Our dealers keep asking for a compact six-axis industrial arm for picking small parts, loading testers and turning parts in front of a camera. We'd make about 1,500 a year. It's a mid-priced product: cost matters, but a stopped line costs the customer more. Dealers do the repairs, so they must be able to change any motor or drive part on a bench with hand tools.

It has to reach 600 mm from the waist axis to the wrist centre and carry 3 kg on the flange, gripper included. Most jobs are nearer 1 kg, and heavier ones may accelerate more gently. Every axis should reach 400°/s, and it should repeat within ±0.03 mm. Waist travel is at least ±150°, and the wrist should roll ±180° wherever the arm stands. Feeders sit close in, so the wrist centre must fold back to within 220 mm of the shoulder axis, both ways. Keep the moving arm under 230 mm wide, the base within 200 × 310 mm including sockets but not plugs, and the whole thing under 30 kg. It works behind a guard in a hall at 5 to 40 °C.

Our cabinet is fixed: 200 V, six axes, 1,150 W of motors in total. The foot takes four M8 bolts on a 150 mm square, and the flange is ISO 9409-1-31.5-4-M5. Our own grippers, with four M4 on a 47 mm circle, must fit too. Customers want nine signal wires and four air lines at the forearm, with nothing hanging outside. When power is cut the arm must stay put, and it must remember its position for a year in storage. If the control fails, waist, shoulder and elbow have to survive hitting the end of travel at full speed with the 3 kg on.

## Design

**Folding inside 230 mm**

I start with the arm stretched level, because that sizes the shoulder. The shoulder axis stands 100 mm in front of the waist axis, and both links are 250 mm long, so the wrist centre is at 600. The flange is 65 mm further. Held at the flange, 3 kg asks 3 × 9.81 × 0.565 = 16.6 N m of the shoulder. The arm's own weight adds about 24 N m, estimated from link masses.

Links side by side would be simple. With the motors lying across, though, the shoulder motor is 129 mm long over its shaft and the elbow motor 120. That is 249 mm before any wall. I therefore use forks: the upper arm turns inside the turret, and the elbow inside the upper arm. The forearm has no sideways offset and folds into the upper arm's fork. The elbow's travel ends at 39° and 45° between the links, which brings the wrist centre to 2 × 250 × sin 19.5° = 167 mm and to 191 mm from the shoulder.

The forks also give both joints two bearings each, far apart. At the shoulder their centres are 95.5 mm apart, so the waist's peak of 98 N m loads them with about 1.0 kN. The smaller one is rated at 6.1 kN, which a hit on the waist's end stop can exceed.

**Six drives from 1,150 W**

A planetary gear with 3 arcminutes of backlash would let the wrist wander 0.5 mm at 600. I choose strain wave gears. A motor in line with the shoulder gear would end about 164 mm from the middle plane, where I have 115. Toothed belts fold the motors back beside their axes, and they also trim four of the ratios. All motors turn at up to 6,000 rpm.

- Waist: 400 W, 80 to 1 in all, 450°/s. The gear allows 39 N m rated and 98 peak. With an estimated 2.9 kg m² stretched out, the peak gives 34 rad/s².
- Shoulder: 400 W, 80 to 1, 450°/s. The motor could give 1.27 × 80 = 102 N m; the gear's 44 rated is the limit, against 41 held.
- Elbow: 150 W, 70 to 1, 514°/s, 22 N m rated. The payload takes 3 × 9.81 × 0.315 = 9.3, and forearm and wrist about 6.
- Roll: 100 W, 64.5 to 1, about 550°/s. The belt brings 0.41 N m, and seals and gear take 0.27. The remaining 0.14 × 50 = 7 N m compares with 1.9 for the payload on a bent wrist.
- Bend: 50 W, 65.5 to 1, 550°/s, 5.4 N m against the same 1.9 plus the wrist's own weight.
- Twist: 50 W, 50 to 1, 720°/s, 3.7 N m. A load 50 mm off the axis needs 1.5.

Waist and roll use hollow gear units, because the harness must pass through them. The waist motor then can't stand on the axis, so it goes into a box behind the column. Shoulder and elbow use shorter cup sets, with a hollow cable sleeve as the axle on the opposite side.

A motor inside the wrist would add its 72 mm to the 65 from bend axis to flange and double the payload's torque there. Both wrist motors stay in the forearm. One belt drives the bend gear. The other drives a shaft through the hollow wrist trunnion and a mitre pair to the twist gear. Bending therefore turns the flange slightly, which the controller corrects.

**Castings that carry steel**

Milling the upper arm from solid would start with about 18 kg of aluminium for a link that weighs about 5 kg with its drives. At 1,500 a year, dies pay. The six main bodies are gravity die cast in A356, with sand cores for the hollow insides, 1.2° of draft, and 1.5 mm of stock on milled faces.

I use the alloy as cast and allow 90 MPa. That is too soft for fully tightened gear screws, so the shoulder and elbow flexsplines bolt to 42CrMo4 hubs that spread the load. Twelve M5 at 5 N m clamp the shoulder hub with about 5 kN each. Friction holds 12 × 5 kN × 0.15 × 31 mm = 280 N m, against the gear's momentary 127.

Aluminium outgrows a steel bearing by about 0.04% over 40 K. The main bearing seats are bored that much small and fitted warm, so they stay tight to 60 °C.

Shafts, housings and hubs are turned. Motor plates are laser-cut steel with slots that tighten the belts. Covers are moulded in flame-retardant ABS, and one upper arm cover fits both sides.

**One harness through four joints**

Motor wires, encoder pairs, nine user wires and four hoses run as one loose, greased bundle, tied between joints. The roll axis is hardest on it: 200° over 310 mm is 645° per metre, close to what I expect such hoses to stand. An earth wire links the castings from base to forearm.

A board in the turret backs up the encoders from an 8.5 Ah lithium cell. At 0.6 mA that lasts 14,000 hours, or 19 months. Each motor has a spring-applied brake.

**When the control fails**

Two fixed teeth, each 9° wide, give the waist ±171°. Rigid ones would break something: the stretched arm and its drive bring about 105 J. One tooth therefore sits on a slider between urethane blocks. Stopping in 15 mm means about 2 × 105 / 0.015 = 14 kN at the end of the stroke.

The shoulder meets urethane blocks on the turret. At the back, 58 J in 5 mm makes 23 kN, so the upper arm's rim is solid there. The elbow has only small rings, which take about 1 J.

**Building and repairing it**

Assembly runs from the base upwards. Upper arm and elbow go between their cheeks with their main bearings fitted; the steel stub housing then slides in from one side and the cable sleeve from the other. The stub's journal is a sliding fit, since nothing could back the bearing's inner ring there. The gear and its input group follow, then motor and belt.

Eight screws hold the forearm to its gear. A straight driver reaches them through holes in the front wall, which are then plugged. The harness's front end is tied in the forearm before the wrist motors go in, and the covers close last.

**Check against the brief**

- Reach: met, 600 mm.
- Payload: 3 kg is held with about 41 of 44 N m, to be tested. Each 50 mm that the load's centre stands beyond the flange takes another 1.5. Above 1 kg the controller lowers the acceleration.
- Speed: met by the ratios; the slowest axes reach 450°/s.
- Repeatability: to be tested. Belts and gear stiffness decide it.
- Waist: met, ±170°.
- Roll: ±200°, but missed when folded. With the elbow beyond 25° down or 205° up, the forearm lies in the fork and must stay at 0° or 180°. Can you accept that, or must I try a wider fork within the 230 mm?
- Folding: met as drawn, 167 and 191 mm. With the elbow's new blocks it stays within 220 only if 7° is enough for them, which isn't shown yet.
- Size and mass: met, with 208 mm over the upper arm covers, a base of 180 × 275 mm over its sockets, and 27 kg.
- Cabinet and foot: met, with 2 × 400 + 150 + 100 + 2 × 50 = 1,150 W and four M8 on a 150 mm square.
- Flange: met. Threads, pin hole and 20 mm recess follow the standard, and the front 5 mm are turned to 40 mm across for tools that centre on the outside, which a plain 57 mm rim would miss. The 2 mm behind stay at 57 to cover the dust ring. A bolted adapter takes the M4 grippers.
- Wires and air: met, all inside. Hose life at the roll axis is to be tested.
- Power cut: the shoulder brake must hold 41 / 80 = 0.5 N m, to be tested. A broken belt would free its axis. The manual therefore has the shoulder and elbow belts changed every 8,000 hours, about two years in two shifts, and the arm propped before a belt or motor is loosened or anyone works under it. The hours are a first figure, which a belt test must confirm.
- Memory: met by calculation, 19 months.
- End of travel: waist and shoulder need a drop test, and the waist block is changed after a full-speed hit. The waist isn't shown to survive one: 14 kN at 67.5 mm from the axis is 945 N m, which can load the shoulder's smaller bearing with up to 945 / 95.5 = 9.9 kN, against 6.1, and the waist gear's bearing is pushed sideways as well. Up to 24 mm of stroke, or larger bearings, must be worked out. In front the shoulder's two 12 mm blocks take 50 J. Squeezed in the waist blocks' proportion, by 4.3 mm, they push with 2 × 50 / 0.0043 = 23 kN, about 9 of it on the smaller bearing, so they must grow to at least 18 mm. At the back the shoulder misses the target: most of the 23 kN returns through its bearings, the smaller rated at 6.1. That block needs at least 2 × 58 / 6,100 = 0.019 m of stroke, more if the motor still pushes. At 118 mm from the axis that is 9°, so the backward travel must end about 9° earlier, or the arm meets the turret's hood. Squeezed by no more of its height than the waist's blocks, 15 of 42 mm, the block must be 19 × 42 / 15 = 53 mm high. That is 53 − 16 − 19 = 18 mm more than fits above the present seat, and on the present 16 mm width it could buckle, so its seat, its shape and the jolt on the elbow gear have to be worked out. The elbow misses the target: about 18 J arrives at full speed. After an overrun above a quarter of that speed, change its rings and inspect the gear. Blocks for 18 J must replace the rings; folding only to 52° between the links, or 219 mm, frees 7° for them. The lugs catch only 3 mm of the rings' height, so where the blocks can stand has to be worked out.
- Temperature: the main bearing seats stay tight when warm, but at 5 °C they squeeze the rings harder and may take up all their play. That, motor heating and the roll gear's drag in cold grease, which may exceed the 0.27 N m reckoned, are to be tested.
- Repair: motors and belts come out with hand tools, but the harness runs through the waist and roll belts' loops and must be drawn out first. That job needs a trial. Shrunk and pressed bearings need heat or a press, so for them the target is missed. Dealers therefore get them ready fitted in exchange links and input groups, which costs stock.
- Cost: not costed.

Thick places in the upper arm and forearm castings may hide shrink voids, so I'll section the first ones.

The model that follows has neither the new waist, shoulder and elbow stops nor a wider fork. The stops and your answer on roll hold up its release; the exchange parts and the belt instructions come with the first deliveries.

design.py (build123d, millimetres) builds the pieces and their assembly, and ends with product, the parts list, where each made piece names the folder of its shop programs. Its other words: bodies: what moves as one, the first standing still; joins: how the copies of a body hold; joints: a tree, each at 0 in the pose drawn; couples: gears, screws, belts and cables; order: each copy with the way it comes from, and how far; show: about six seconds of the product at work; stands: false if it is held, hung or bolted down; mounted: what a wall, door or bench holds; yearly: how many are made in a year; spec: the ratings, loads, sizes and flows of such a product; drives: what moves each axis; tools: tool points with their payload; harnesses: wires and cables with their ends, holds and runs, cut to length. Part 1 of 4:

FILE: design.py
"""Compact six-axis industrial arm: 600 mm reach, 3 kg payload, 27 kg."""
import math
from functools import cache
from types import SimpleNamespace as Sizes

from build123d import *


# ---------------------------------------------------------------- axes and pose
# Every link is drawn with -x forward, z up, the belts on -y and the cables on +y.
J2_AT = (-100, 320)  # x, z on the turret
UPPER_ARM = 250
FOREARM = 250
FLANGE_OUT = 65
J3_AT = (0, UPPER_ARM)  # on the upper arm
J5_AT = (-FOREARM, 0)  # on the forearm
CENTRE = (0, 0)
POSE = {"J1": 0, "J2": 27, "J3": -27, "J4": 0, "J5": -30, "J6": 0}
TRAVEL = {"J1": (-170, 170), "J2": (-160, 65), "J3": (-51, 225), "J4": (-200, 200), "J5": (-135, 135), "J6": (-360, 360)}

# ---------------------------------------------------------------- shop standards
DRAFT = 1.2  # castings
STOCK = 1.5  # on machined faces of castings
PLAY = 0.04  # off a spigot that is pushed into its bore
TIGHT = 0.01  # off the bore that a small bearing is pressed into, up to its shoulder
SHRINK = 0.0004  # of its diameter, off a main bearing's seat: fitted with the casting at 100 C, the ring stays tight to 60 C and its C3 play is just taken up
SLIDE = {4: 0.01, 50: 0.02, 70: 0.02}  # g6, by diameter: off a journal that enters its bearing blind, where no anvil could back the ring; it slides in on mounting paste
KEYS = {3: (1.8, 1.4), 5: (3, 2.3)}  # DIN 6885, by width: the keyway's depth in the shaft and in the hub
ZERO_PIN = 4  # at the zero of J1, J2 and J3 a gauge pin passes through reamed holes in both links
NIP = 0.04  # how far a ring stands proud of its seat, so that its lid clamps it
LEAD = 0.5  # lead-in of bores
EDGE = 0.3  # chamfer on turned pieces
BREAK = 0.4  # chamfer on the milled edges of castings that a hand meets
PITCH = {3: 0.5, 4: 0.7, 5: 0.8, 6: 1, 8: 1.25, 20: 1}
CLEAR = {3: 3.4, 4: 4.5, 5: 5.5}
SINK = {4: 9, 5: 11.2}  # ISO 10642 heads
SIDES = {"+Z": Plane.XY, "-Z": Plane((0, 0, 0), (1, 0, 0), (0, 0, -1)), "-Y": Plane.XZ, "+Y": Plane((0, 0, 0), (1, 0, 0), (0, 1, 0)),
         "+X": Plane.YZ, "-X": Plane((0, 0, 0), (0, -1, 0), (-1, 0, 0))}
UP = (Align.CENTER, Align.CENTER, Align.MIN)


# ---------------------------------------------------------------- sketch helpers
def polar(radius, angle, at=CENTRE):
    return at[0] + radius * math.cos(math.radians(angle)), at[1] + radius * math.sin(math.radians(angle))


def circle_of(diameter, count, start=0, at=CENTRE):
    return [polar(diameter / 2, start + 360 * k / count, at) for k in range(count)]


def corners(a, b, at=CENTRE):
    return [(at[0] + i * a, at[1] + j * b) for i, j in ((1, 1), (-1, 1), (-1, -1), (1, -1))]


def rounded_box(x0, y0, x1, y1, r):
    return [(x1 - r, y1 - r, r), (x0 + r, y1 - r, r), (x0 + r, y0 + r, r), (x1 - r, y0 + r, r)]


def lobes(circles, plane=Plane.XY, inset=0):
    """A face whose edge runs anticlockwise round circles (x, y, r) and along their tangents; r < 0 is a hollow."""
    circles = [(x, y, r - inset) for x, y, r in circles]
    normals = [math.degrees(math.atan2(b[1] - a[1], b[0] - a[0]) - math.acos((a[2] - b[2]) / math.dist(a[:2], b[:2])))
               for a, b in zip(circles, circles[1:] + circles[:1])]
    with BuildLine() as rim:
        for k, (x, y, r) in enumerate(circles):
            come, go, ahead = normals[k - 1], normals[k], circles[(k + 1) % len(circles)]
            turn = (go - come) % 360 - 360 * (r < 0)
            ThreePointArc(*[polar(r, come + turn * part, (x, y)) for part in (0, 0.5, 1)])
            Line(polar(r, go, (x, y)), polar(ahead[2], go, ahead))
    return plane * Face(rim.wire())


def arc_slot(radius, wide, half):
    """A slot with round ends that follows a circle about the origin, half degrees each way from +x."""
    with BuildSketch() as slot:
        with BuildLine(mode=Mode.PRIVATE):
            path = CenterArc(CENTRE, radius, -half, 2 * half)
        SlotArc(path, wide)
    return slot.face()


def flat(points, plane=Plane.XY):
    return plane * Face(Wire.make_polygon([(x, y, 0) for x, y in points]))


def pad(circles, plane, height, taper=DRAFT, edge=0, inset=0):
    """A drafted pad on a plane, its top edge rounded."""
    with BuildPart() as block:
        extrude(lobes(circles, inset=inset), height, taper=taper)
        if edge:
            fillet(block.faces().sort_by(Axis.Z)[-1].edges(), edge)
    return plane * block.part.solid()


def drafted(circles, half, edge=0, inset=0, taper=DRAFT):
    """A body across y that narrows both ways from the parting at y = 0."""
    with BuildPart() as block:
        add(pad(circles, Plane.XZ, half, taper, edge, inset))
        mirror(about=Plane.XZ)
    return block.part.solid()


def both(shape):
    return [shape, shape.mirror(Plane.XZ)]


def brick(x0, x1, y0, y1, z0, z1, edge=0):
    with BuildPart() as block:
        with Locations((x0, y0, z0)):
            Box(x1 - x0, y1 - y0, z1 - z0, align=Align.MIN)
        if edge:
            fillet(block.edges(), edge)
    return block.part.solid()


def stepped(steps, outward, edge):
    """(r, z) along a turned side of steps (diameter, up to z), with its standing corners chamfered."""
    points, z0 = [], 0
    for k, (d, z1) in enumerate(steps):
        for z, other, way in ((z0, k - 1, 1), (z1, k + 1, -1)):
            rise = (d - steps[other][0]) / 2 * outward if 0 <= other < len(steps) else d
            if d and rise > edge + 0.25:
                points += [(d / 2 - outward * edge, z), (d / 2, z + way * edge)][::way]
            else:  # a low step is all chamfer
                points.append((d / 2, z + way * max(rise, 0)))
        z0 = z1
    return points


def turned(outside, inside=None, edge=EDGE):
    """Sizes of a turned piece: steps (diameter, up to z) outside and inside, from z = 0."""
    length = outside[-1][1]
    return Sizes(outside=stepped(outside, 1, edge), inside=stepped(inside or [(0, length)], -1, edge), length=length)


def section(piece):
    return flat(piece.outside + piece.inside[::-1], Plane.XZ)


# ---------------------------------------------------------------- machined features
# They are listed by the side that they are cut from. A place is the piece's two other coordinates; a level counts outward on that side.
def facing(level, x0, y0, x1, y1, high=4):
    return Sizes(kind="facing", level=level, box=(x0, y0, x1, y1), high=high, r=0, turn=0)


def pocket(level, x0, y0, x1, y1, r, high=3, turn=0):
    return Sizes(kind="pocket", level=level, box=(x0, y0, x1, y1), high=high, r=r, turn=turn)


def channel(level, radius, wide, half, high):
    return Sizes(kind="channel", level=level, radius=radius, wide=wide, half=half, high=high)


def seat(places, d, top, floor, fit=False, island=0, lead=None):
    return Sizes(kind="seat", places=places, d=d, top=top, floor=floor, fit=fit, island=island, lead=LEAD * fit if lead is None else lead)


def drilled(places, d, top, depth, reamed=False, sink=0, spot=False, blind=False):
    return Sizes(kind="drilled", places=places, d=d, top=top, depth=depth, reamed=reamed, sink=sink, spot=spot, core=round(d - 0.2 * reamed, 1), deeper=1 if blind else 0)


def sunk(places, d, top):
    """Breaks the mouths of holes of this size with a piloted countersink."""
    return drilled(places, d - 1, top, 1, sink=d + 2 * BREAK)


def tapped(places, d, top, depth, through=False, deeper=0, sink=0):
    return Sizes(kind="tapped", places=places, d=d, top=top, depth=depth, through=through, sink=sink, core=round(d - PITCH[d], 1), deeper=0 if through else deeper or 2 * PITCH[d])


def grooves(form, count, top, floor):
    """HTD grooves: a round root, and flanks that run into the rim with the tip radius, whose centre is at shoulder."""
    d, side = tip_diameter(form, count), form.groove / 2 + form.tip
    return Sizes(kind="grooves", count=count, d=d, wide=form.groove, root=d / 2 - form.depth + form.groove / 2, tip=form.tip,
                 shoulder=(math.sqrt((d / 2 - form.tip) ** 2 - side ** 2), side), top=top, floor=floor)


def groove_face(cut):
    r, (x, y), out = cut.wide / 2, cut.shoulder, cut.d / 2 + 1
    with BuildLine() as rim:
        ThreePointArc((cut.root, -r), (cut.root - r, 0), (cut.root, r))
        for side in (1, -1):
            Line((cut.root, side * r), (x, side * r))
            RadiusArc((x, side * r), (x + cut.tip, side * y), -side * cut.tip)
        Polyline((x + cut.tip, y), (out, y), (out, -y), (x + cut.tip, -y))
    return Plane.XY.offset(cut.floor) * Face(rim.wire())


def keyway(shaft, key, level):
    wide, long = key
    return pocket(shaft / 2 - KEYS[wide][0], -wide / 2, level - long / 2, wide / 2, level + long / 2, wide / 2 - 0.05, KEYS[wide][0])


def shrunk(race):
    return round(race * (1 - SHRINK), 2)


def tip_diameter(form, count):
    return round(count * form.pitch / math.pi - 2 * form.line, 2)


def on_side(side, place):
    """A place as x, y of the side's plane."""
    whole = list(place)
    whole.insert("XYZ".index(side[1]), 0)
    local = SIDES[side].to_local_coords(Vector(whole))
    return local.X, local.Y


def cutter(cut):
    """What one hole or seat takes away."""
    r, top = cut.d / 2, cut.top
    if cut.kind == "seat":
        mouth = [(r, top - cut.lead), (r + cut.lead, top)] if cut.lead else [(r, top)]
        outline = [(cut.island / 2, cut.floor), (r, cut.floor), *mouth, (cut.island / 2, top)]
    elif cut.kind == "drilled" and not cut.deeper:
        mouth = [(r, top - cut.sink / 2 + r), (cut.sink / 2, top)] if cut.sink else [(r, top)]
        outline = [(0, top - cut.depth), (r, top - cut.depth), *mouth, (0, top)]
    else:
        end, core = top - cut.depth, cut.core / 2
        point = [(0, end - cut.deeper - core * math.tan(math.radians(20))), (core, end - cut.deeper), (core, end)] if cut.deeper else [(0, end)]
        mouth = [(r, top - cut.sink / 2 + r), (cut.sink / 2, top)] if cut.sink else [(r, top)]
        outline = [*point, (r, end), *mouth, (0, top)]
    return Solid.revolve(flat(outline, Plane.XZ), 360, Axis.Z)


def machined(cuts):
    """Cuts faces, pockets, seats and holes into the part that is being built."""
    for side, features in cuts.items():
        tools = []
        for cut in features:
            if cut.kind in ("facing", "pocket"):
                (x0, x1), (y0, y1) = map(sorted, zip(on_side(side, cut.box[:2]), on_side(side, cut.box[2:])))
                plane = SIDES[side].offset(cut.level)
                floor = lobes(rounded_box(x0, y0, x1, y1, cut.r), plane) if cut.r else flat([(x0, y0), (x1, y0), (x1, y1), (x0, y1)], plane)
                tools.append(Solid.extrude(floor, plane.z_dir * cut.high).rotate(Axis((0, 0, 0), plane.z_dir), cut.turn))
            elif cut.kind == "channel":
                tools.append(SIDES[side].offset(cut.level) * Solid.extrude(arc_slot(cut.radius, cut.wide, cut.half), (0, 0, cut.high)))
            elif cut.kind == "grooves":
                tool = Solid.extrude(groove_face(cut), (0, 0, cut.top - cut.floor))
                tools += [tool.moved(SIDES[side].location * Rot(0, 0, 360 * k / cut.count)) for k in range(cut.count)]
            else:
                tool = cutter(cut)
                tools += [tool.moved(SIDES[side].location * Pos(*on_side(side, place))) for place in cut.places]
        add(tools, mode=Mode.SUBTRACT)


def rim_of(part, side, level, recess=False):
    """The outline of the milled face at this level, or the mouth of the largest recess in it."""
    plane = SIDES[side]
    face = part.faces().filter_by(plane).filter_by(lambda f: abs(f.center().dot(plane.z_dir) - level) < 0.01).sort_by(SortBy.AREA)[-1]
    return face.inner_wires().sort_by(SortBy.LENGTH)[-1] if recess else face.outer_wire()


# ---------------------------------------------------------------- bought drive parts
HTD5 = Sizes(name="HTD 5M", pitch=5, width=9, line=0.57, back=1.1, groove=3.1, depth=2.16, tip=0.43, tooth=((0.55, 1.9), (1.3, 0)), face=10, rim=1)
HTD3 = Sizes(name="HTD 3M", pitch=3, width=6, line=0.38, back=0.8, groove=1.9, depth=1.33, tip=0.25, tooth=((0.35, 1.1), (0.78, 0)), face=6.6, rim=0.8)
PULLEY_NOSE = 1.1  # bears on a bearing's inner ring
FLAT = 0.5  # depth of a flat for a set screw


def belt_drive(form, driven, driver, teeth):
    """A toothed belt with the distance between its pulleys."""
    r1, r2 = (n * form.pitch / (2 * math.pi) for n in (driven, driver))
    span = teeth * form.pitch / 2
    for _ in range(20):
        lean = math.asin((r1 - r2) / span)
        span = (teeth * form.pitch - r1 * (math.pi + 2 * lean) - r2 * (math.pi - 2 * lean)) / (2 * math.cos(lean))
    return Sizes(form=form, driven=driven, driver=driver, teeth=teeth, r1=r1, r2=r2, span=span, lean=lean)


BELTS = {"J1": belt_drive(HTD5, 40, 25, 78), "J2": belt_drive(HTD5, 24, 24, 70), "J3": belt_drive(HTD3, 28, 32, 132),
         "J4": belt_drive(HTD3, 40, 31, 68), "J5": belt_drive(HTD3, 18, 22, 114), "J6": belt_drive(HTD3, 22, 22, 88)}
WRIST_MOTOR_OFF = 17  # below and above the forearm's axis
BELT_WAY = {"J1": 0, "J2": -37, "J3": -88, "J4": -90,  # from each axis to its motor
            "J5": -math.degrees(math.asin(WRIST_MOTOR_OFF / BELTS["J5"].span)), "J6": math.degrees(math.asin(WRIST_MOTOR_OFF / BELTS["J6"].span))}
MOTOR_AT = {j: polar(BELTS[j].span, BELT_WAY[j], at) for j, at in zip(BELTS, (CENTRE, J2_AT, J3_AT, CENTRE, J5_AT, J5_AT))}

FRAME_60 = dict(side=60, corner=79, pilot=50, circle=70, screw=4, brake=18, encoder=20, cap=48, reach=26)
FRAME_40 = dict(side=40, corner=53, pilot=30, circle=46, screw=3, brake=16, encoder=18, cap=28, reach=16)
MOTOR_400 = Sizes(watts=400, torque=1.27, amps=2.8, stator=66, shaft=14, out=25, key=(5, 10), key_at=16.5, **FRAME_60)
MOTOR_150 = Sizes(watts=150, torque=0.48, amps=1.3, stator=62, shaft=8, out=24, key=(3, 6), key_at=19, **FRAME_40)
MOTOR_100 = Sizes(watts=100, torque=0.32, amps=0.9, stator=50, shaft=8, out=13.8, key=None, **FRAME_40)
MOTOR_50 = Sizes(watts=50, torque=0.16, amps=0.6, stator=38, shaft=6, out=13.8, key=None, **FRAME_40)
MOTOR_PILOT_HIGH, MOTOR_THREAD = 2, 8
MOTOR_SOCKETS = Sizes(block=25, below=5, power=(5.5, 10.3, 7.3, 6.2), signal=(-6, 10.4, 4.6, 3.2))  # each: off centre, wide, high, deep

HOLLOW_25 = Sizes(flange=115, thick=9, circle=102, screw=4, body=90, depth=27.5, out=21, length=55.5, bore=29, shaft=35, face=76, face_circle=57, end=42, end_circle=35.5)
HOLLOW_17 = Sizes(flange=84, thick=7, circle=74, screw=3, body=64, depth=28.5, out=20, length=56.5, bore=19, shaft=24, face=54, face_circle=40, end=32, end_circle=25.5)
HOLLOW_PILOT = 2  # how far an output face goes into its link; the units are ordered with this pilot and with deeper threads
LINER = Sizes(flange=2, cord=2, gland=1.6)  # an O-ring on the output face, squeezed by a fifth, presses a cable liner's flange into its seat
LINER_DEEP = LINER.gland + LINER.flange
CUP_20 = Sizes(d=70, wide=7.5, holes=circle_of(62, 12), teeth=50.8, low=21.3, boss=32, thick=4.3, bore=16, boss_holes=circle_of(24, 8), screw=5, hub=21, hub_in=4.5, shaft=10, key=(3, 10))
CUP_17 = Sizes(d=60, wide=6.5, holes=circle_of(54, 12, 15), teeth=43.2, low=21.4, boss=27, thick=3.6, bore=11, boss_holes=circle_of(19, 6), screw=5, hub=19, hub_in=3.5, shaft=10, key=(3, 6))
CUP_14 = Sizes(d=50, wide=5, holes=circle_of(44, 6, 30), teeth=35.6, low=9, boss=23, thick=2.5, bore=11, boss_holes=circle_of(17, 6, 30), screw=3, hub=11, hub_in=4, shaft=6, key=None)
FLAT_14 = Sizes(d=56, long=19, nose=42, nose_long=2.5, out=22, face=38, pilot=40, pilot_deep=1.5, bore=12, grip=14, generator=2.3,
                holes=[polar(24, a) for a in (55, 90, 125, 235, 270, 305)], face_holes=[polar(15.75, a + b) for a in (180, 270, 0) for b in (-14, 14)])
BEARINGS = {"6814": (70, 90, 10), "6810": (50, 65, 7), "6708": (40, 50, 6), "6000": (10, 26, 8), "686": (6, 13, 5), "684": (4, 9, 4)}
CROSSED = Sizes(bore=20, d=36, wide=8, circle=27.7, roller=3)
SPACER = Sizes(bore=10, d=14.5, thick=3)  # between the inner rings of the input bearings
GENERATOR_NOSE = 1.5  # bears on the first of them
FRICTION_SHIM = 0.2  # diamond coated, under each flexspline: with M5 screws at 8 N m into a steel hub, J2 holds 300 N m and J3 180
MITRE = Sizes(module=0.8, teeth=20, face=3.7, hub=12, back=15.5, screw=12.7, backlash=0.08)
MITRE_SHIM = Sizes(bore=6, d=8, thick=0.5)  # picked from 0.3 to 0.7 to set the mesh

# The hubs' flanges spread the torque over the castings' webs. With M5 at 5 N m and M4 at 2.8 the cast threads bear 41 MPa of shear and the faces 18;
# friction holds 280 N m on J2 and 125 on J3, where the gears' momentary limits are 127 and 87. J3's screws leave a gap for the J4 reducer.
J2_HUB = Sizes(d=76, thick=5, pilot=34, web=12, screw=5, screw_long=16, screws=circle_of(62, 12, 15))
J3_HUB = Sizes(d=58, thick=3, pilot=28, web=10.4, screw=4, screw_long=12, screws=[polar(23.5, 27 * (k - 4.5)) for k in range(10)])
HUB = Sizes(long=12, nose=1, plain=3.5)  # the nose keeps the cup's floor clear; the threads start deep, so that the screws stretch over 10.7

# The two cup-set joints. Levels count from the arm's middle plane
SHOULDER = Sizes(cup=CUP_20, hub=J2_HUB, side=61.5, cheek=71, spline=53, bearing="6814", bearing_at=33, neck=44, seal=(80, 100, 7), flange=96, flange_thick=5, screw=4,
                 screws=circle_of(88, 8, 22.5), jacks=circle_of(88, 2), lid=7, ring=2.7, flats=0, zero=polar(45, 90))
ELBOW_JOINT = Sizes(cup=CUP_17, hub=J3_HUB, side=54, cheek=63.5, spline=59, bearing="6810", bearing_at=38, neck=48, seal=(65, 78, 6), flange=78, flange_thick=6, screw=3,
                    screws=[polar(36, a + b) for a in (90, 270) for b in (-45, -15, 15, 45)], jacks=circle_of(72, 2, 90), lid=8, ring=3.4, flats=67, zero=polar(38, 225))
SLEEVE = Sizes(bore=44, pilot=56, flange=68, thick=3, screws=circle_of(62, 4, 45), jacks=circle_of(62, 2), below=0.5)  # hollow axle on the cable side
SLEEVE_SHIM = 0.5  # under its flange, picked from 0.3 to 0.8 to take the end float out of the joint
SLEEVE_BUSH = Sizes(bore=40, long=20, flange=52, thick=2)  # keeps the harness off the sleeve's metal
TIE = Sizes(holes=12.5, bar=9, tongue=7, long=24, tip=11, at=14, thick=1.5)  # plate that the harness is tied to
WRAPPED = 19  # at each plate the bundle is rolled in silicone sheet to this size, against chafing; the sheet counts with the tie


def around(at, places):
    return [(at[0] + x, at[1] + y) for x, y in places]


def tie_holes(at, way):
    return [polar(TIE.holes, way + turn, at) for turn in (90, -90)]


def fork_cuts(j, at):
    """Seats in a fork's two cheeks, for the stub housing and for the cable sleeve."""
    wall, top = j.cheek - j.side - 1, j.cheek + 2.5
    room = corners(j.flats / 2 + 1.5, j.flange / 2 + 0.5, at)
    landing = pocket(j.cheek, *room[2], *room[0], 28, 21) if j.flats else seat([at], j.flange + 1, top, j.cheek)
    return ([landing, seat([at], j.seal[0], j.cheek, j.side, fit=True), tapped(around(at, j.screws), j.screw, j.cheek, wall, True)],
            [seat([at], SLEEVE.flange + 1, top, j.cheek), seat([at], SLEEVE.pilot, j.cheek, j.side, fit=True), tapped(around(at, SLEEVE.screws), 3, j.cheek, wall, True),
             drilled(around(at, [j.zero]), ZERO_PIN, j.cheek + STOCK, wall + STOCK, reamed=True)])


def hub_face(j):
    return j.spline - j.cup.low - FRICTION_SHIM


def hub_seat(j):
    return hub_face(j) - HUB.nose - j.hub.thick


def barrel_cuts(j):
    """Seats in the link between the cheeks: seal, bearing and the flexspline's hub on one side, a bearing on the other."""
    race, web, seal = BEARINGS[j.bearing][1], hub_seat(j), j.side - j.seal[2] - 0.5
    _, far, wide = BEARINGS["6810"]
    return ([seat([CENTRE], j.seal[1], j.side, seal, fit=True), seat([CENTRE], shrunk(race), seal, j.bearing_at, fit=True),
             seat([CENTRE], race - 5, j.bearing_at, web), seat([CENTRE], j.hub.pilot, web, web - j.hub.web - 0.5, fit=True),
             tapped(j.hub.screws, j.hub.screw, web, j.hub.web, True)],
            [seat([CENTRE], shrunk(far), j.side, j.side - wide - SLEEVE.below, fit=True), drilled([j.zero], ZERO_PIN, j.side, 11, reamed=True)])


# ---------------------------------------------------------------- base
FOOT, FOOT_HIGH, FOOT_PAD, FOOT_PAD_HIGH = 180, 13, 28, 16
FOOT_BOLTS = corners(75, 75)
FOOT_DOWELS = [(-77, -55), (-77, 55)]
COLUMN_R, COLUMN_HIGH, BASE_WALL = 81.5, 168, 8
BOX_BACK = 168
BOX_SECTION = [(66.5, -STOCK), (64, 110), (53, 165)]  # y, z
BOX_ROOF = [(20, 166), (BOX_BACK + STOCK, 141)]  # x, z
BASE_PAD = Sizes(half=48, out=79, low=143, high=159, holes=[(x, 151) for x in (-40, 0, 40)])
WAIST = Sizes(d=156, top=182, spigot=128, low=154, seat=164, screws=circle_of(141, 8, 22.5), dowel=[(0, 70.5)], zero=[polar(66, 135)])
# J1's stop: 1 degree beyond the range a steel dog, sunk in the ring's front, meets the tooth of a slider under the turret's back.
# The slider runs in a channel between two hard urethane blocks, which have room to swell. One of them takes the 105 J of the stretched,
# loaded arm and its drive at full speed in 15 mm, or 13 degrees, with 14 kN at the end: 375 MPa in the tooth, 58 on the casting.
STOP_R = 67.5
DOG = Sizes(box=(60, -18.5, 75, 18.5), r=5.5, foot=6, tooth=6, flank=4.5, play=0.1, screws=[(STOP_R, -12), (STOP_R, 12)])
CHANNEL = Sizes(wide=25, deep=15.2, half=37, corner=3.2)
SLIDER = Sizes(head=15, tooth=10, play=0.3)
J1_BUFFER = Sizes(wide=16, long=42, thick=15, at=66.2, turn=30)
KEEPER = Sizes(wide=48, half=31, thick=4, play=0.3, slot=(16.4, 18),
               screws=[polar(STOP_R + 17.5, 16 * k) for k in range(-2, 3)] + [polar(STOP_R - 17.5, 25 * k) for k in range(-1, 2)])


def dog_seat(level, turn=0):
    x0, y0, x1, y1 = DOG.box
    return pocket(level - DOG.foot, x0 - DOG.play, y0 - DOG.play, x1 + DOG.play, y1 + DOG.play, DOG.r, DOG.foot, turn)


FLOOR_OPENING = (-51, -51, 150, 51, 12)
FLOOR_PLATE = Sizes(box=(-62, -62, 160, 62), r=12, thick=2, at=5, screws=[(x, y) for x in (-30, 60, 148) for y in (-57, 57)])
TOOLING_HOLES = [(-56.5, 0), (0, 56.5), (0, -56.5)]
REAR_WINDOW = (-52, 16, 52, 122, 6)
REAR_SCREWS = [(y, z) for y in (-57.5, 57.5) for z in (22, 100)] + [(-40, 130), (40, 130)]
J1_LEDGE = Sizes(at=116, thick=10, inner=35, half=28, screws=corners(20, 42, MOTOR_AT["J1"]))
BASE_RIB = Sizes(at=(52, 0), low=58, high=68, half=6, earths=[(52, 28), (52, -28)])
REAR_FACE, REAR_MIDDLE = (BOX_BACK, -78, BOX_BACK + 21, 78, 10.4), 72  # milled from below and from above
BASE_CUTS = {
    "-Z": [drilled(FOOT_BOLTS, 11, STOCK, FOOT_PAD_HIGH + 3), facing(0, -FOOT / 2 - 2, -FOOT / 2 - 2, BOX_BACK + 8, FOOT / 2 + 2),
           pocket(-FLOOR_PLATE.at, *FLOOR_PLATE.box, FLOOR_PLATE.r, FLOOR_PLATE.at + STOCK), tapped(FLOOR_PLATE.screws, 4, -FLOOR_PLATE.at, 7.5),
           drilled(FOOT_DOWELS, 6, 0, FOOT_HIGH, reamed=True), drilled(TOOLING_HOLES, CLEAR[5], -FLOOR_PLATE.at, 9), pocket(-REAR_MIDDLE, *REAR_FACE, 74),
           pocket(-BASE_RIB.low, BASE_RIB.at[0] - 14, -38, BASE_RIB.at[0] + 14, 38, 8.5), tapped(tie_holes(BASE_RIB.at, 180), 3, -BASE_RIB.low, 6),
           tapped(BASE_RIB.earths, 4, -BASE_RIB.low, BASE_RIB.high - BASE_RIB.low, True),
           pocket(-J1_LEDGE.at, MOTOR_AT["J1"][0] - 36, -50, MOTOR_AT["J1"][0] + 33, 50, 10.5), tapped(J1_LEDGE.screws, 4, -J1_LEDGE.at, J1_LEDGE.thick, True)],
    "+Z": [facing(COLUMN_HIGH, -COLUMN_R, -COLUMN_R, COLUMN_R, COLUMN_R), seat([CENTRE], WAIST.spigot, COLUMN_HIGH, WAIST.low - 1, fit=True),
           pocket(REAR_MIDDLE - 0.5, *REAR_FACE, 71), *[pocket(BASE_PAD.low - 1, -60, y, 60, y + 21, 10.4, 18) for y in (BASE_PAD.out, -BASE_PAD.out - 21)],
           tapped(WAIST.screws, 5, COLUMN_HIGH, 12), drilled(WAIST.dowel, 4.97, COLUMN_HIGH, 6, reamed=True, blind=True),
           drilled(FOOT_BOLTS, 17, FOOT_PAD_HIGH + 1, 1, spot=True)],
    "+X": [tapped(REAR_SCREWS, 4, BOX_BACK, 8)],
    **{side: [tapped(BASE_PAD.holes, 5, BASE_PAD.out, 7, sink=5 + 2 * BREAK)] for side in ("-Y", "+Y")},
}
BASE_MOUTHS = {"-Z": [sunk(FOOT_DOWELS, 6, 0), sunk(FOOT_BOLTS, 11, 0)], "+Z": [sunk(FOOT_DOWELS, 6, FOOT_HIGH)]}
BASE_RIMS = [("-Z", 0), ("-Z", 0, True), ("+Z", COLUMN_HIGH)]  # the back and the pads are cast with a bevel, of which milling leaves the break


def base_box(inset, low, back):
    """The motor box behind the column, or the room in it."""
    half = [(y - inset, max(z, low)) for y, z in BOX_SECTION]
    (x0, z0), (x1, z1) = BOX_ROOF
    with BuildPart() as box:
        extrude(flat(half + [(-y, z) for y, z in half[::-1]], Plane.YZ), 200, dir=(1, 0, 0))
        extrude(flat([(x0, low), (back + 2.6 * (not inset), low), (back, z1 - inset), (x0, z0 - inset)], Plane.XZ), 80, both=True, mode=Mode.INTERSECT)
        fillet(box.edges().filter_by(lambda e: e.center().Z > 130 and e.bounding_box().size.X > 100), 4)
    return box.part


@cache
def base_skin():
    top, out, edge = COLUMN_HIGH + STOCK, BASE_PAD.out + STOCK, BOX_BACK - BREAK
    with BuildPart() as box:
        add(base_box(0, -STOCK, BOX_BACK + 1))
        split(bisect_by=Plane((edge, 0, BOX_ROOF[1][1]), z_dir=(1, 0, 1)), keep=Keep.BOTTOM)
        for (y0, z0), (y1, z1) in zip(BOX_SECTION, BOX_SECTION[1:]):
            for side in (1, -1):
                split(bisect_by=Plane((edge, side * y0, z0), z_dir=(z1 - z0, side * (z1 - z0), y0 - y1)), keep=Keep.BOTTOM)
    with BuildPart() as pads:
        add(pad(rounded_box(-BASE_PAD.half, -out, BASE_PAD.half, out, 3), Plane.XY.offset(BASE_PAD.low), BASE_PAD.high - BASE_PAD.low))
        for side, up in corners(1, 1):
            split(bisect_by=Plane((0, side * (BASE_PAD.out - BREAK), BASE_PAD.high if up > 0 else BASE_PAD.low), z_dir=(0, side, up)), keep=Keep.BOTTOM)
    with BuildPart() as skin:
        add(pad(rounded_box(-FOOT / 2, -FOOT / 2, FOOT / 2, FOOT / 2, 6), Plane.XY.offset(-STOCK), FOOT_HIGH + STOCK))
        Cone(COLUMN_R, COLUMN_R - top * math.tan(math.radians(DRAFT)), top, align=UP)
        fillet(skin.edges().filter_by(GeomType.CIRCLE).sort_by(SortBy.RADIUS)[-1], 4)
        add([pad(rounded_box(x - FOOT_PAD / 2, y - FOOT_PAD / 2, x + FOOT_PAD / 2, y + FOOT_PAD / 2, 8), Plane.XY, FOOT_PAD_HIGH + 0.8, edge=1) for x, y in FOOT_BOLTS])
        add([box.part, pads.part])
    return skin.part


@cache
def base_room():
    r, neck, lip, x = COLUMN_R - BASE_WALL, WAIST.spigot / 2 - 2, 14, MOTOR_AT["J1"][0]
    with BuildPart() as room:
        revolve(flat([(0, lip), (r - 4, lip), (r, lip + 4), (r - 2.5, 138), (neck, 148), (neck, COLUMN_HIGH + 5), (0, COLUMN_HIGH + 5)], Plane.XZ), Axis.Z)
        add(base_box(BASE_WALL - 1, lip, BOX_BACK - 11) & brick(50, 200, -80, 80, 0, 146))
        extrude(lobes(rounded_box(*FLOOR_OPENING), Plane.XY.offset(-5)), lip + 8)
        extrude(lobes(rounded_box(*REAR_WINDOW), Plane.YZ.offset(BOX_BACK - 15)), 23)
        add(both(brick(x - J1_LEDGE.half, x + J1_LEDGE.half, J1_LEDGE.inner, 75, J1_LEDGE.at - STOCK, J1_LEDGE.at + J1_LEDGE.thick, 1.4)), mode=Mode.SUBTRACT)
        add(brick(BASE_RIB.at[0] - BASE_RIB.half, BASE_RIB.at[0] + BASE_RIB.half, -80, 80, BASE_RIB.low - STOCK, BASE_RIB.high, 1.4), mode=Mode.SUBTRACT)
    return room.part


def make_base():
    with BuildPart() as base:
        add(base_skin())
        add(base_room(), mode=Mode.SUBTRACT)
        machined(BASE_CUTS)
        machined(BASE_MOUTHS)
        chamfer([edge for rim in BASE_RIMS for edge in rim_of(base.part, *rim).edges()], BREAK)
    return base.part


# ---------------------------------------------------------------- turret
LOBE_AT = (-14, 251)
TURRET = Sizes(outline=[(*J2_AT, 57), (-101, 230, -30), (*LOBE_AT, 57), (-4, 352, -43)], inner=63, seam=80, face=101, rim=4.5,
               front=-58, back=68, low=189, top=272, wall=6, neck=58, floor=193,
               screws=[polar(52.6, 228, J2_AT), polar(52.6, 45, J2_AT), polar(52, 243, LOBE_AT), polar(52, 75, LOBE_AT)])
TURRET_SEAT = WAIST.seat + HOLLOW_25.out
STOP_RIB = [(-67, 194.5, 5), (-50, 194.5, 5), (-55, 228, 5), (-67, 202, 5)]
STOP_BOSS = Sizes(inner=38, outer=STOP_R + KEEPER.wide / 2, front=26, half=59, top=213.5)  # round the slider's channel
KEEPER_SEAT = TURRET.low + KEEPER.thick
# The upper arm meets urethane blocks within 1 degree of each end of its range
STOP_PAD = (16, 32, 12)  # two in front, 25 J each
BACK_STOP_PAD = (16, 40, 16)  # harder: 58 J in 5 mm, with 23 kN at the end, for the stretched, loaded arm at full speed
BACK_STOP = Sizes(pads=[(-8.5, 0)], at=(35, 314.4), lean=27, r=4, roots=[(0, 285), (30, 225), (52, 262)])  # a horn on the far cheek
FRONT_STOP = Sizes(pads=[(0, -17), (0, 17)], at=(-62, 239), lean=25, half=34, r=3)  # a ledge over the rib
HOOD_SCREWS = [(40, -50), (40, 50)]
BOARD = Sizes(at=(42.5, 0), level=218, wide=37, long=87, thick=1.6, corner=4.5, holes=corners(14, 39), cell=(0, -5.3), holder=31.8, holder_hole=3.8)
J2_PLATE = Sizes(d=89, thick=4, screws=circle_of(76, 4), window=32)
J1_LINER_SEAT = Sizes(neck=38, flange=46)
FLOOR_TIE = Sizes(at=(0, 49), level=201)
TURRET_TIE = Sizes(at=polar(45, BELT_WAY["J2"], J2_AT), level=SHOULDER.cheek + 5)
TURRET_EARTH = Sizes(at=(4, 283), level=SHOULDER.cheek + 3)
EARTH_SPOT, EARTH_THREAD = 12, 7.8  # a bare spot face for each link's earth screw
BUFFER_ROOM = corners(J1_BUFFER.wide / 2 + CHANNEL.corner, J1_BUFFER.long / 2, (J1_BUFFER.at, 0))
TURRET_FORK = fork_cuts(SHOULDER, J2_AT)
TURRET_SEAM = [facing(TURRET.seam, -162, 190, 66, 382), tapped(TURRET.screws, 4, TURRET.seam, 8.5)]
TURRET_CUTS = {
    "-Z": [facing(HOLLOW_PILOT - TURRET_SEAT, -60, -60, 60, 60), seat([CENTRE], HOLLOW_25.face + PLAY, HOLLOW_PILOT - TURRET_SEAT, -TURRET_SEAT, fit=True),
           seat([CENTRE], J1_LINER_SEAT.flange + 0.6, -TURRET_SEAT, -TURRET_SEAT - LINER_DEEP), seat([CENTRE], J1_LINER_SEAT.neck, -TURRET_SEAT - LINER_DEEP, -TURRET.floor - 3, fit=True),
           drilled(circle_of(HOLLOW_25.face_circle, 12, 15), CLEAR[4], -TURRET_SEAT, 11),
           channel(-KEEPER_SEAT, STOP_R, KEEPER.wide + 2 * KEEPER.play, KEEPER.half, KEEPER_SEAT - TURRET_SEAT + HOLLOW_PILOT),
           channel(-KEEPER_SEAT - CHANNEL.deep, STOP_R, CHANNEL.wide, CHANNEL.half, CHANNEL.deep),
           *[pocket(-KEEPER_SEAT - CHANNEL.deep, *BUFFER_ROOM[2], *BUFFER_ROOM[0], CHANNEL.corner, CHANNEL.deep, side * J1_BUFFER.turn) for side in (1, -1)],
           tapped(KEEPER.screws, 5, -KEEPER_SEAT, 13), drilled(WAIST.zero, ZERO_PIN, -TURRET.low, 6.5, reamed=True)],
    "+Z": [pocket(TURRET.top, TURRET.front - 10, -TURRET.inner + 0.5, TURRET.back + 10, TURRET.inner - 0.5, 10.5),
           seat([CENTRE], 68, TURRET.floor + 3, TURRET.floor), tapped(HOOD_SCREWS, 4, TURRET.top, 10.5),
           pocket(BOARD.level, 18, -43.6, 61.2, 43.6, 5.5), tapped(around(BOARD.at, BOARD.holes), 3, BOARD.level, 6),
           pocket(FLOOR_TIE.level, -24.5, 34, 24.5, 56.5, 10.5), tapped(tie_holes(FLOOR_TIE.at, -90), 3, FLOOR_TIE.level, 6)],
    "-Y": [*TURRET_SEAM, *TURRET_FORK[0], seat([MOTOR_AT["J2"]], J2_PLATE.d + 4, SHOULDER.cheek + 2.5, SHOULDER.cheek),
           tapped(around(MOTOR_AT["J2"], J2_PLATE.screws), 4, SHOULDER.cheek, 7.5)],
    "+Y": [*TURRET_SEAM, *TURRET_FORK[1], seat(tie_holes(TURRET_TIE.at, BELT_WAY["J2"]), 11, TURRET_TIE.level + 2, TURRET_TIE.level),
           tapped(tie_holes(TURRET_TIE.at, BELT_WAY["J2"]), 3, TURRET_TIE.level, 6),
           seat([TURRET_EARTH.at], EARTH_SPOT, TURRET_EARTH.level + 2, TURRET_EARTH.level), tapped([TURRET_EARTH.at], 4, TURRET_EARTH.level, EARTH_THREAD)],
    "-X": [tapped([(68, z)], 4, round(0.8 - x, 1), 7) for x, z in (polar(57, angle, J2_AT) for angle in (180, 160))],
}


def post(at, d, plane, high, taper=2):
    return Solid.make_cone(d / 2 + high * math.tan(math.radians(taper)), d / 2, high, Plane(plane.from_local_coords(at), plane.x_dir, plane.z_dir))


def cheek(outline, inner, seam):
    """A fork's cheek, which has its outline's size at the cover's seam."""
    return pad(outline, Plane.XZ.offset(inner), seam + STOCK - inner, inset=(inner - seam) * math.tan(math.radians(DRAFT)))


@cache
def turret_skin():
    t, s, b = TURRET, FRONT_STOP, BACK_STOP
    horn = [(*polar(along, b.lean, polar(b.r, b.lean - 90, b.at)), b.r) for along in (BACK_STOP_PAD[1] / 2 - 1, -BACK_STOP_PAD[1] / 2 - 14)] + [(*at, b.r) for at in b.roots]
    low = TURRET_SEAT - HOLLOW_PILOT - STOCK
    with BuildPart() as boss:
        add(drafted(rounded_box(t.back - 10, t.low + 0.4, 110, STOP_BOSS.top, 3), STOP_BOSS.half))
        Cylinder(STOP_BOSS.outer, t.top, align=UP, rotation=(0, 0, 180), mode=Mode.INTERSECT)
        fillet(boss.edges().filter_by(GeomType.ELLIPSE).filter_by_position(Axis.Z, STOP_BOSS.top - 2, t.top).group_by(SortBy.LENGTH)[-1], 3)
    with BuildPart() as skin:
        with Locations((0, 0, low - 2)):
            Cylinder(t.neck - 1, 20, align=UP)
        add(drafted(rounded_box(t.front, t.low, t.back, t.top + 12, 7), t.inner + 1, edge=4))
        add(drafted(rounded_box(-100, low - 1, 100, t.top + STOCK + 1, 5), 70), mode=Mode.INTERSECT)
        add(drafted(STOP_RIB, 6.5, edge=2))
        extrude(lobes([(*polar(along, 90 - s.lean, polar(s.r, -s.lean, s.at)), s.r) for along in (12, -9)] + [(t.front + s.r + 1, 224, s.r)], Plane.XZ), s.half, both=True)
        add(boss.part)
        add(both(cheek(t.outline, t.inner, t.seam)))
        add(cheek(horn, t.inner, t.seam).mirror(Plane.XZ))
    return skin.part


@cache
def turret_room():
    t, (x, z), w = TURRET, MOTOR_AT["J2"], J2_PLATE.window
    floor, side = Plane.XZ.offset(SHOULDER.cheek + STOCK), t.inner - t.wall
    with BuildPart() as boss:
        add(brick(STOP_BOSS.front, t.back, -t.inner, t.inner, t.low, STOP_BOSS.top, 2))
        Cylinder(STOP_BOSS.inner, t.top, align=UP, mode=Mode.SUBTRACT)
        add([post(at, 7, Plane.XY.offset(t.floor), BOARD.level + STOCK - t.floor) for at in around(BOARD.at, BOARD.holes)])
    with BuildPart() as room:
        add(pad(t.outline, floor, 14, 0, inset=t.rim))
        add([post(at, 8, floor, 14, 0.1) for at in t.screws], mode=Mode.SUBTRACT)
        mirror(about=Plane.XZ)
        add(brick(t.front + t.wall, t.back - t.wall, -side, side, t.floor + 2, t.top + 20, 4))
        extrude(lobes(rounded_box(x - w, z - w, x + w, z + w, 10), Plane.XZ), t.seam)
        extrude(lobes(rounded_box(x - w, z - w - 10, x + w - 8, t.top - 6, 14), Plane.XZ), -t.seam)
        add([post(J2_AT, SHOULDER.seal[0] - 4, Plane.XZ.offset(side), 20, 0.1), post(J2_AT, SLEEVE.pilot - 4, Plane.XZ.offset(side), 20, 0.1).mirror(Plane.XZ)])
        add(both(brick(HOOD_SCREWS[1][0] - 6, HOOD_SCREWS[1][0] + 6, HOOD_SCREWS[1][1] - 5.5, side + 4, t.top - 15, t.top + 30, 3)), mode=Mode.SUBTRACT)
        add([post(at, 9, floor, TURRET_TIE.level - SHOULDER.cheek).mirror(Plane.XZ) for at in tie_holes(TURRET_TIE.at, BELT_WAY["J2"])], mode=Mode.SUBTRACT)
        add([post(at, 9, Plane.XY.offset(t.floor), FLOOR_TIE.level + STOCK - t.floor) for at in tie_holes(FLOOR_TIE.at, -90)], mode=Mode.SUBTRACT)
        add(post(TURRET_EARTH.at, EARTH_SPOT - 1, floor, TURRET_EARTH.level - SHOULDER.cheek).mirror(Plane.XZ), mode=Mode.SUBTRACT)
        add(boss.part, mode=Mode.SUBTRACT)
    return room.part


def make_turret():
    with BuildPart() as turret:
        add(turret_skin())
        add(turret_room(), mode=Mode.SUBTRACT)
        machined(TURRET_CUTS)
    return turret.part


# ---------------------------------------------------------------- upper arm
ARM = Sizes(body=[(0, 0, 57.5), (32, 122, 12), (-32, 122, 12)], flank=61, hub=107, inner=55, seam=84, face=104, rim=4, wall=6, tip=44,
            outline=[(11, 95, 35), (442.5, 190, -400), (*J3_AT, 44), (-442.5, 190, -400), (-11, 95, 35)],
            screws=[(x * side, z) for x, z in ((39.5, UPPER_ARM), (40, 130)) for side in (-1, 1)])
ARM_SCOOPS = [((-47, 76), 39), ((46, 100), -45)]  # the folded forearm's room: a point on each scoop's floor, and its lean
ARM_SCOOP_R = 54
ARM_HAUNCH = Sizes(box=(-30, -143, 34, -90, 14), high=8, slope=55)  # blends each cheek into the fork's floor
ARM_BLEND = [(-55, 15), (-45, 100), 7]  # a facet on the body's long edges: where it starts, where it meets the cheek, and how wide it is there
ARM_FRONT_HOLES = [(-76, 106), (76, 106)]
ARM_SIDE_HOLE = (-39, 66)
# 1 degree beyond the range a buffer on each side of the elbow meets a lug in its cheek. They take about 1 J, an overrun at a quarter of full speed; at full speed about 18 J arrives, which is too much for them.
J3_STOP = Sizes(r=55.5, lug=(11, 18), high=4, angles=(151, 203))
J3_PLATE = Sizes(half=26, thick=3, at=72, screws=corners(20.5, 20.5), window=21.5, ear=5.5)
ARM_ANVIL = (31, 55, 50, 95, 96, 152)  # the far cheek's rim is solid where it meets the back stop
ARM_TIE = Sizes(at=(0, 138), level=ELBOW_JOINT.cheek + 14)
ARM_EARTH = Sizes(at=(-26, 158), level=ELBOW_JOINT.cheek + 4)
ARM_BARREL, ARM_FORK = barrel_cuts(SHOULDER), fork_cuts(ELBOW_JOINT, J3_AT)
ARM_SEAM = [facing(ARM.seam, -48, 58, 48, 297), tapped(ARM.screws, 4, ARM.seam, 8.5), seat([CENTRE], ARM.hub + 3, SHOULDER.side + 2, SHOULDER.side),
            tapped([ARM_SIDE_HOLE], 6, ARM.flank, 7.5, True)]
ARM_CUTS = {
    "-Y": [*ARM_SEAM, *ARM_BARREL[0], *ARM_FORK[0], pocket(J3_PLATE.at, *corners(27.5, 28, MOTOR_AT["J3"])[2], *corners(27.5, 30, MOTOR_AT["J3"])[0], 6.5),
           seat([MOTOR_AT["J3"]], 61, J3_PLATE.at + 3, J3_PLATE.at), tapped(around(MOTOR_AT["J3"], J3_PLATE.screws), 4, J3_PLATE.at, 8.5)],
    "+Y": [*ARM_SEAM, *ARM_BARREL[1], *ARM_FORK[1], seat(tie_holes(ARM_TIE.at, 90), 11, ARM_TIE.level + 2, ARM_TIE.level), tapped(tie_holes(ARM_TIE.at, 90), 3, ARM_TIE.level, 6),
           seat([ARM_EARTH.at], EARTH_SPOT, ARM_EARTH.level + 2, ARM_EARTH.level), tapped([ARM_EARTH.at], 4, ARM_EARTH.level, EARTH_THREAD)],
    "-X": [tapped(ARM_FRONT_HOLES, 4, 46.5, 6, True)],
}


def arm_scoops(grow=0):
    scoops = []
    for floor, lean in ARM_SCOOPS:
        x, z = polar(ARM_SCOOP_R, 90 - lean + math.copysign(90, lean), floor)
        along = polar(1, 90 - lean)
        scoops.append(Solid.make_cylinder(ARM_SCOOP_R + grow, 240, Plane((x, 0, z), (-along[1] * math.copysign(1, lean), 0, abs(along[0])), (along[0], 0, along[1])).offset(-100)))
    return scoops


@cache
def upper_arm_skin():
    lug = corners(J3_STOP.lug[0] / 2, J3_STOP.lug[1] / 2, (0, J3_STOP.r - UPPER_ARM))
    (x0, z0), (x1, z1), wide = ARM_BLEND
    with BuildPart() as skin:
        add(drafted(ARM.body, ARM.flank, edge=2))  # as cast, 2 clear of each of the turret's cheeks
        for i, j in corners(1, 1):
            a, b, c = Vector(i * x0, j * ARM.flank, z0), Vector(i * x1, j * (ARM.flank - wide), z1), Vector(i * (x1 + wide), j * ARM.flank, z1)
            split(bisect_by=Plane(a, z_dir=i * j * (b - a).cross(c - a)), keep=Keep.BOTTOM)
        add(both(post(CENTRE, ARM.hub, Plane.XZ.offset(ARM.flank), SHOULDER.side + STOCK - ARM.flank)))
        add(arm_scoops(), mode=Mode.SUBTRACT)
        add(both(cheek(ARM.outline, ARM.inner, ARM.seam)))
        add(both(pad(rounded_box(*lug[2], *lug[0], 3), SIDES["+Y"].offset(-ARM.inner), J3_STOP.high)))
        add(both(pad(rounded_box(*ARM_HAUNCH.box), SIDES["+Y"].offset(-ARM.inner), ARM_HAUNCH.high, ARM_HAUNCH.slope)))
    return skin.part


@cache
def upper_arm_room():
    j, at, w = SHOULDER, MOTOR_AT["J3"], J3_PLATE.window
    floor, web = Plane.XZ.offset(ELBOW_JOINT.cheek + STOCK), hub_seat(j)
    race = BEARINGS[j.bearing][1] / 2
    with BuildPart() as bay:
        add(pad(ARM.outline, floor, 25, 0, inset=ARM.rim))
        add([post(place, 9, floor.offset(4), 22, 0.1) for place in ARM.screws], mode=Mode.SUBTRACT)
        mirror(about=Plane.XZ)
        add([brick(-50, 50, -J3_PLATE.at - STOCK, 0, 50, at[1] + 33), brick(*ARM_ANVIL, 4)], mode=Mode.SUBTRACT)
        add([post(place, 9, floor, ARM_TIE.level - ELBOW_JOINT.cheek).mirror(Plane.XZ) for place in tie_holes(ARM_TIE.at, 90)], mode=Mode.SUBTRACT)
        add(post(ARM_EARTH.at, EARTH_SPOT - 1, floor, ARM_EARTH.level - ELBOW_JOINT.cheek).mirror(Plane.XZ), mode=Mode.SUBTRACT)
    with BuildPart() as room:
        add(drafted(ARM.body, ARM.flank - 5.5, edge=3, inset=ARM.wall))
        add(post(CENTRE, 72, Plane.XZ.offset(-j.side), 10.5, 10), mode=Mode.SUBTRACT)  # shoulder of the far bearing
        add(arm_scoops(ARM.wall - 1), mode=Mode.SUBTRACT)
        add(Solid.make_cylinder(race + 11, 60, Plane.XZ.offset(web - j.hub.web)), mode=Mode.SUBTRACT)
        add(Solid.make_cylinder(race - 4, 40, Plane.XZ.offset(web + STOCK)))
        add(Solid.make_cylinder(BEARINGS["6810"][1] / 2 - 3, 67, SIDES["+Y"]))
        extrude(lobes([(*polar((w - 6) * math.sqrt(2), 90 * k, at), 6) for k in range(4)], Plane.XZ.offset(20)), ARM.seam - 20)
        extrude(lobes(rounded_box(-22, 69, 26, 121, 14), Plane.XZ.offset(-40)), 40 - ARM.seam)
        add([bay.part, pad(rounded_box(-34, -210, 34, -166, 10), SIDES["+Y"].offset(ARM.inner + ARM.wall), 8, 0)])
        add(post(J3_AT, ELBOW_JOINT.seal[0] - 4, Plane.XZ.offset(ARM.inner - 3), 20, 0.1))
        add(post(J3_AT, SLEEVE.pilot - 4, Plane.XZ.offset(ARM.inner - 3), 20, 0.1).mirror(Plane.XZ))
    return room.part


def make_upper_arm():
    with BuildPart() as arm:
        add(upper_arm_skin())
        add(upper_arm_room(), mode=Mode.SUBTRACT)
        machined(ARM_CUTS)
    return arm.part


# ---------------------------------------------------------------- elbow
ELBOW = Sizes(front=62, back=44, half=50, top=49, chin=-75, chin_half=38, edge=12, boss=43, wall=28.1, seat=46, lamp=(-32, 0),
              stops=[polar(J3_STOP.r, a) for a in J3_STOP.angles], stop_seat=47, rib=(4, 52.5), hole=(-32, 38), screws=corners(41, 39), chin_screws=[(-52, -24), (-52, 24)])

ELBOW_EARTH = (-37, -16)
# The guide carries the back end of the J4 liner
LINER_GUIDE = Sizes(level=2, pad=7, thick=6, r=17, screws=[(-10, 35), (-2, 35)], dowels=[(6, 35), (-18, 35)], ear=5, socket=3.5)
J4_TUBE = Sizes(d=18, bore=17, socket=2.5, float=0.5)  # 0.5 clear of the spinning shaft all round
J4_LEDGE = 1.5
SMALL_PLATE = Sizes(half=20, ear=32, thick=2, screws=[(-11, 27), (11, 27)])  # J4, J5 and J6
ELBOW_TIE = Sizes(screws=[(20.5, 38), (29.5, 38)], at=(33, 10))
ELBOW_BARREL = barrel_cuts(ELBOW_JOINT)
ELBOW_SIDE = [facing(ELBOW_JOINT.side, -45, -45, 45, 45), seat(ELBOW.stops, 19, ELBOW.rib[1] + 0.5, ELBOW.stop_seat), tapped(ELBOW.stops, 6, ELBOW.stop_seat, 16.5, True)]
ELBOW_CUTS = {
    "+X": [facing(ELBOW.back, -52, -77, 52, 52), tapped(ELBOW.screws, 4, ELBOW.back, 8.5), tapped(ELBOW_TIE.screws, 3, ELBOW.back, 6),
           tapped([ELBOW_EARTH], 4, ELBOW.back, EARTH_THREAD),
           pocket(J4_LEDGE, 14, MOTOR_AT["J4"][1] - 21, 32.8, MOTOR_AT["J4"][1] + 25, 4.2),
           tapped([(y, MOTOR_AT["J4"][1] + x) for x, y in SMALL_PLATE.screws], 4, J4_LEDGE, 8, True),
           pocket(LINER_GUIDE.level, -24, 27, 15, 41, 4.2), tapped(LINER_GUIDE.screws, 3, LINER_GUIDE.level, LINER_GUIDE.pad, True),
           drilled(LINER_GUIDE.dowels, 4.97, LINER_GUIDE.level, LINER_GUIDE.pad, reamed=True)],
    "-X": [facing(ELBOW.front, -52, -77, 52, 52), seat([CENTRE], HOLLOW_17.flange + 2, ELBOW.front, ELBOW.seat, lead=LEAD),
           seat([CENTRE], HOLLOW_17.body + PLAY, ELBOW.seat, ELBOW.seat - HOLLOW_17.depth - 1, fit=True), tapped(circle_of(HOLLOW_17.circle, 12, 15), 3, ELBOW.seat, 6)],
    "-Y": [*ELBOW_SIDE, *ELBOW_BARREL[0], tapped([ELBOW.hole], 4, ELBOW.half, 4)],
    "+Y": [*ELBOW_SIDE, *ELBOW_BARREL[1]],
    "-Z": [seat(ELBOW.chin_screws, 9, 1 - ELBOW.chin, -ELBOW.chin - 1), tapped(ELBOW.chin_screws, 4, -ELBOW.chin - 1, 5.5, True)],
    "+Z": [seat([ELBOW.lamp], 19, ELBOW.top + 1, ELBOW.top - 0.5), tapped([ELBOW.lamp], 8, ELBOW.top - 0.5, 8, True)],
}
ELBOW_RIMS = [("-X", ELBOW.front), ("+X", ELBOW.back)]


@cache
def elbow_skin():
    e = ELBOW
    with BuildPart() as skin:
        add(drafted(rounded_box(-100, -e.top, 100, e.top, 16), e.half, edge=e.edge))
        add(drafted(rounded_box(-101, e.chin, 101, 0, 16), e.chin_half, edge=7))
        add(drafted(rounded_box(-e.front - STOCK - 1, -100, e.back + STOCK + 1, 100, 5), 60), mode=Mode.INTERSECT)
        add(both(post(CENTRE, 2 * e.boss, Plane.XZ.offset(30), ELBOW_JOINT.side + STOCK - 30)))
        add(both(pad([(*at, e.rib[0]) for at in e.stops], Plane.XZ.offset(e.stop_seat), e.rib[1] - e.stop_seat, 10, 1.5)))  # a rib joins the two stops
    return skin.part


@cache
def elbow_room():
    e, j, z = ELBOW, ELBOW_JOINT, MOTOR_AT["J4"][1]
    web, end = hub_seat(j), e.back + 10
    with BuildPart() as room:
        add(brick(9 - e.seat, end, -43, 43, -43, 43, 5))
        add(Solid.make_cylinder(e.boss + 1.5, 30, Plane.XZ.offset(e.wall)), mode=Mode.SUBTRACT)
        add(brick(0, end + 1, -50, -e.wall, -50, 50), mode=Mode.SUBTRACT)
        add(post(CENTRE, j.hub.d - 2, SIDES["+Y"].offset(-web), j.hub.web, 10), mode=Mode.SUBTRACT)
        add(brick(LINER_GUIDE.level - LINER_GUIDE.pad, LINER_GUIDE.level + STOCK, -32, 11.5, 29.5, 50, 1.4), mode=Mode.SUBTRACT)
        add(brick(8 - e.seat + 2, end, -33, 33, e.chin + 5, -36, 3))
        add(brick(6 - e.front, 0, -32, 32, e.chin + 6, -49, 3))
        add([brick(e.back - 13, end + 5, y - 5.5, y + 10, v - 5.5, v + 5.5 + 4 * (v > 0), 3) if v > 0 else brick(e.back - 13, end + 5, y - 5.5, y + 10, v - 9.5, v + 5.5, 3)
             for y, v in e.screws if y > 0], mode=Mode.SUBTRACT)
        add(brick(e.back - 11, end + 5, 16, 40, 33, 50, 3), mode=Mode.SUBTRACT)
        add(brick(J4_LEDGE - 8, J4_LEDGE + STOCK, 22, 50, e.chin, z + 17, 1.4), mode=Mode.SUBTRACT)
        add(Solid.make_cylinder(BEARINGS["6810"][1] / 2 - 3, 60, SIDES["+Y"]))
        add(Solid.make_cylinder(BEARINGS[j.bearing][1] / 2 - 4, 25, Plane.XZ.offset(web + STOCK)))
        add(Solid.make_cylinder(HOLLOW_17.body / 2 - 2, 50, SIDES["-X"].offset(18)))
        add(Solid.make_cylinder(HOLLOW_17.flange / 2 - 1, 22, SIDES["-X"].offset(e.seat + STOCK)))
    return room.part


def make_elbow():
    with BuildPart() as elbow:
        add(elbow_skin())
        add(elbow_room(), mode=Mode.SUBTRACT)
        machined(ELBOW_CUTS)
        chamfer([edge for rim in ELBOW_RIMS for edge in rim_of(elbow.part, *rim).edges()], BREAK)
    return elbow.part


# ---------------------------------------------------------------- forearm
FORE_SEAT = ELBOW.seat + HOLLOW_17.out
FORE = Sizes(back=FORE_SEAT - HOLLOW_PILOT, wall=FORE_SEAT + 6, top=42, room=38, seam=38, bay=34.5, face=47, bulge=54, gap=30, boss=19.5, plate=30, prow=-208, sweep=78,
             nose=[(-168, 2, 40), (-222, 91, -60), (*J5_AT, 31.5), (-222, -91, -60), (-168, -2, 40)],
             screws=[(-FOREARM - 28.3, 0), (-179, 36.5), (-179, -36.5), (-68.5, 0)])
HUMP = Sizes(at=(-158, 0, 40), radii=(18, 17, 13))
UNIONS = corners(9, 11, (-112, 0))
SOCKET_PLAY = 0.3  # round a socket's body in its cut-out
# Flange, shell outside, body inside and the mouth in it: each long, wide, deep. The D-subs have shells B and E of IEC 60807, mounted from the front.
SOCKETS = {
    "Power socket": Sizes(at=(42, 52), screws=66, flange=(74, 21, 2), shell=(56, 15, 12), body=(56, 18, 14), mouth=(52, 10, 9.2), slant=0),
    "Signal socket": Sizes(at=(-42, 45), screws=47, flange=(53, 12.5, 1), shell=(38.4, 7.9, 6), body=(41.3, 10.7, 10), mouth=(38.2, 5.4, 4.7), slant=10),
    "User socket": Sizes(at=(42, 106), screws=25, flange=(31, 12.5, 1), shell=(16.3, 7.9, 6), body=(19.3, 10.7, 7), mouth=(13, 4.6, 3.2), slant=10)}
USER_SOCKET = Sizes(at=(-85, 0), screws=[(-85, -12.5), (-85, 12.5)])  # D-sub 9
USER_CUT_OUT = corners(*[size / 2 + SOCKET_PLAY for size in SOCKETS["User socket"].body[1::-1]], USER_SOCKET.at)
J4_LINER_SEAT = Sizes(neck=22, flange=33)
FORE_TIE = Sizes(low=7.5, thick=8, neck=4, head=7, at=3.5, long=9.5)  # a cast tongue that the harness is tied to
RETAINER = Sizes(bore=32, thick=4, nip=0.2, screws=circle_of(43, 8, 22.5))  # bears only on the crossed roller bearing's split ring, which is 7.9 to 8 wide
J5_SPLINE, J5_BEARING = 25.5, 22  # seats in the two cheeks
JOURNAL_FLANGE = Sizes(level=23, d=61, thick=4, bore=38)  # on the near cheek's inner face; the bore is the room that the cup needs
RETAINER_SEAT = J5_BEARING + CROSSED.wide - RETAINER.nip
# A straight driver reaches the forearm's screws from between the cheeks, through plugged holes in the front wall: level, places.
FORE_ACCESS = {level: corners(*polar(HOLLOW_17.face_circle / 2, angle)) for level, angle in ((194, 45), (185, 75))}
FORE_SCREWS = [place for places in FORE_ACCESS.values() for place in places]
FORE_EARTH = (-80, 10.3)
FORE_SEAM = [facing(FORE.seam, -285, -46, -58, 46), tapped(FORE.screws, 3, FORE.seam, 6.5)]


def fore_plate_cuts(joint, up):
    (x, z), screws = MOTOR_AT[joint], [(a, up * b) for a, b in SMALL_PLATE.screws]
    low, high = sorted((z + up * 14, z + up * 34))
    return [pocket(FORE.plate, x - 21.5, low, x + 25, high, 4.2), tapped(around((x, z), screws), 4, FORE.plate, 6, True)]


FORE_CUTS = {
    "-Y": [*FORE_SEAM, seat([J5_AT], CUP_14.d + PLAY, FORE.seam, J5_SPLINE, fit=True), seat([J5_AT], JOURNAL_FLANGE.bore, J5_SPLINE, FORE.boss),
           seat([J5_AT], RETAINER.bore, 1 - FORE.boss, -J5_BEARING - 2, fit=True, lead=0),  # in the far cheek, in line: the other side is cut from this bore
           drilled(around(J5_AT, CUP_14.holes), CLEAR[3], J5_SPLINE, J5_SPLINE - FORE.boss), *fore_plate_cuts("J5", 1),
           seat([FORE_EARTH], EARTH_SPOT + 1, FORE.plate + 2, FORE.plate), tapped([FORE_EARTH], 4, FORE.plate, 6, True)],
    "+Y": [*FORE_SEAM, seat([J5_AT], CUP_14.d + 0.4, FORE.seam, RETAINER_SEAT), seat([J5_AT], CROSSED.d, RETAINER_SEAT, J5_BEARING, fit=True),
           tapped(around(J5_AT, RETAINER.screws), 3, RETAINER_SEAT, 7), *fore_plate_cuts("J6", -1)],
    "+X": [facing(-FORE.back, -42, -46, 42, 46), seat([CENTRE], HOLLOW_17.face + PLAY, -FORE.back, -FORE_SEAT, fit=True),
           seat([CENTRE], J4_LINER_SEAT.flange + 0.6, -FORE_SEAT, -FORE_SEAT - LINER_DEEP), seat([CENTRE], J4_LINER_SEAT.neck, -FORE_SEAT - LINER_DEEP, -FORE.wall - 1, fit=True),
           drilled(FORE_SCREWS, CLEAR[3], -FORE_SEAT, FORE.wall - FORE_SEAT)],
    "-X": [tapped(places, 5, level, 7, deeper=level - 180) for level, places in FORE_ACCESS.items()],
    "+Z": [pocket(FORE.top, -132, -21, -74, 21, 6.5), tapped(UNIONS, 6, FORE.top, 5, True), tapped(USER_SOCKET.screws, 3, FORE.top, 5, True),
           pocket(FORE.room - 1, *USER_CUT_OUT[2], *USER_CUT_OUT[0], 2.2, 5), pocket(-32, -293, -JOURNAL_FLANGE.level, FORE.prow - 0.2, -2, 10.2, 64)],
}


def fore_outline(back, r=4):
    return [(-back - r, r - FORE.top, r), (-back - r, FORE.top - r, r), *FORE.nose]
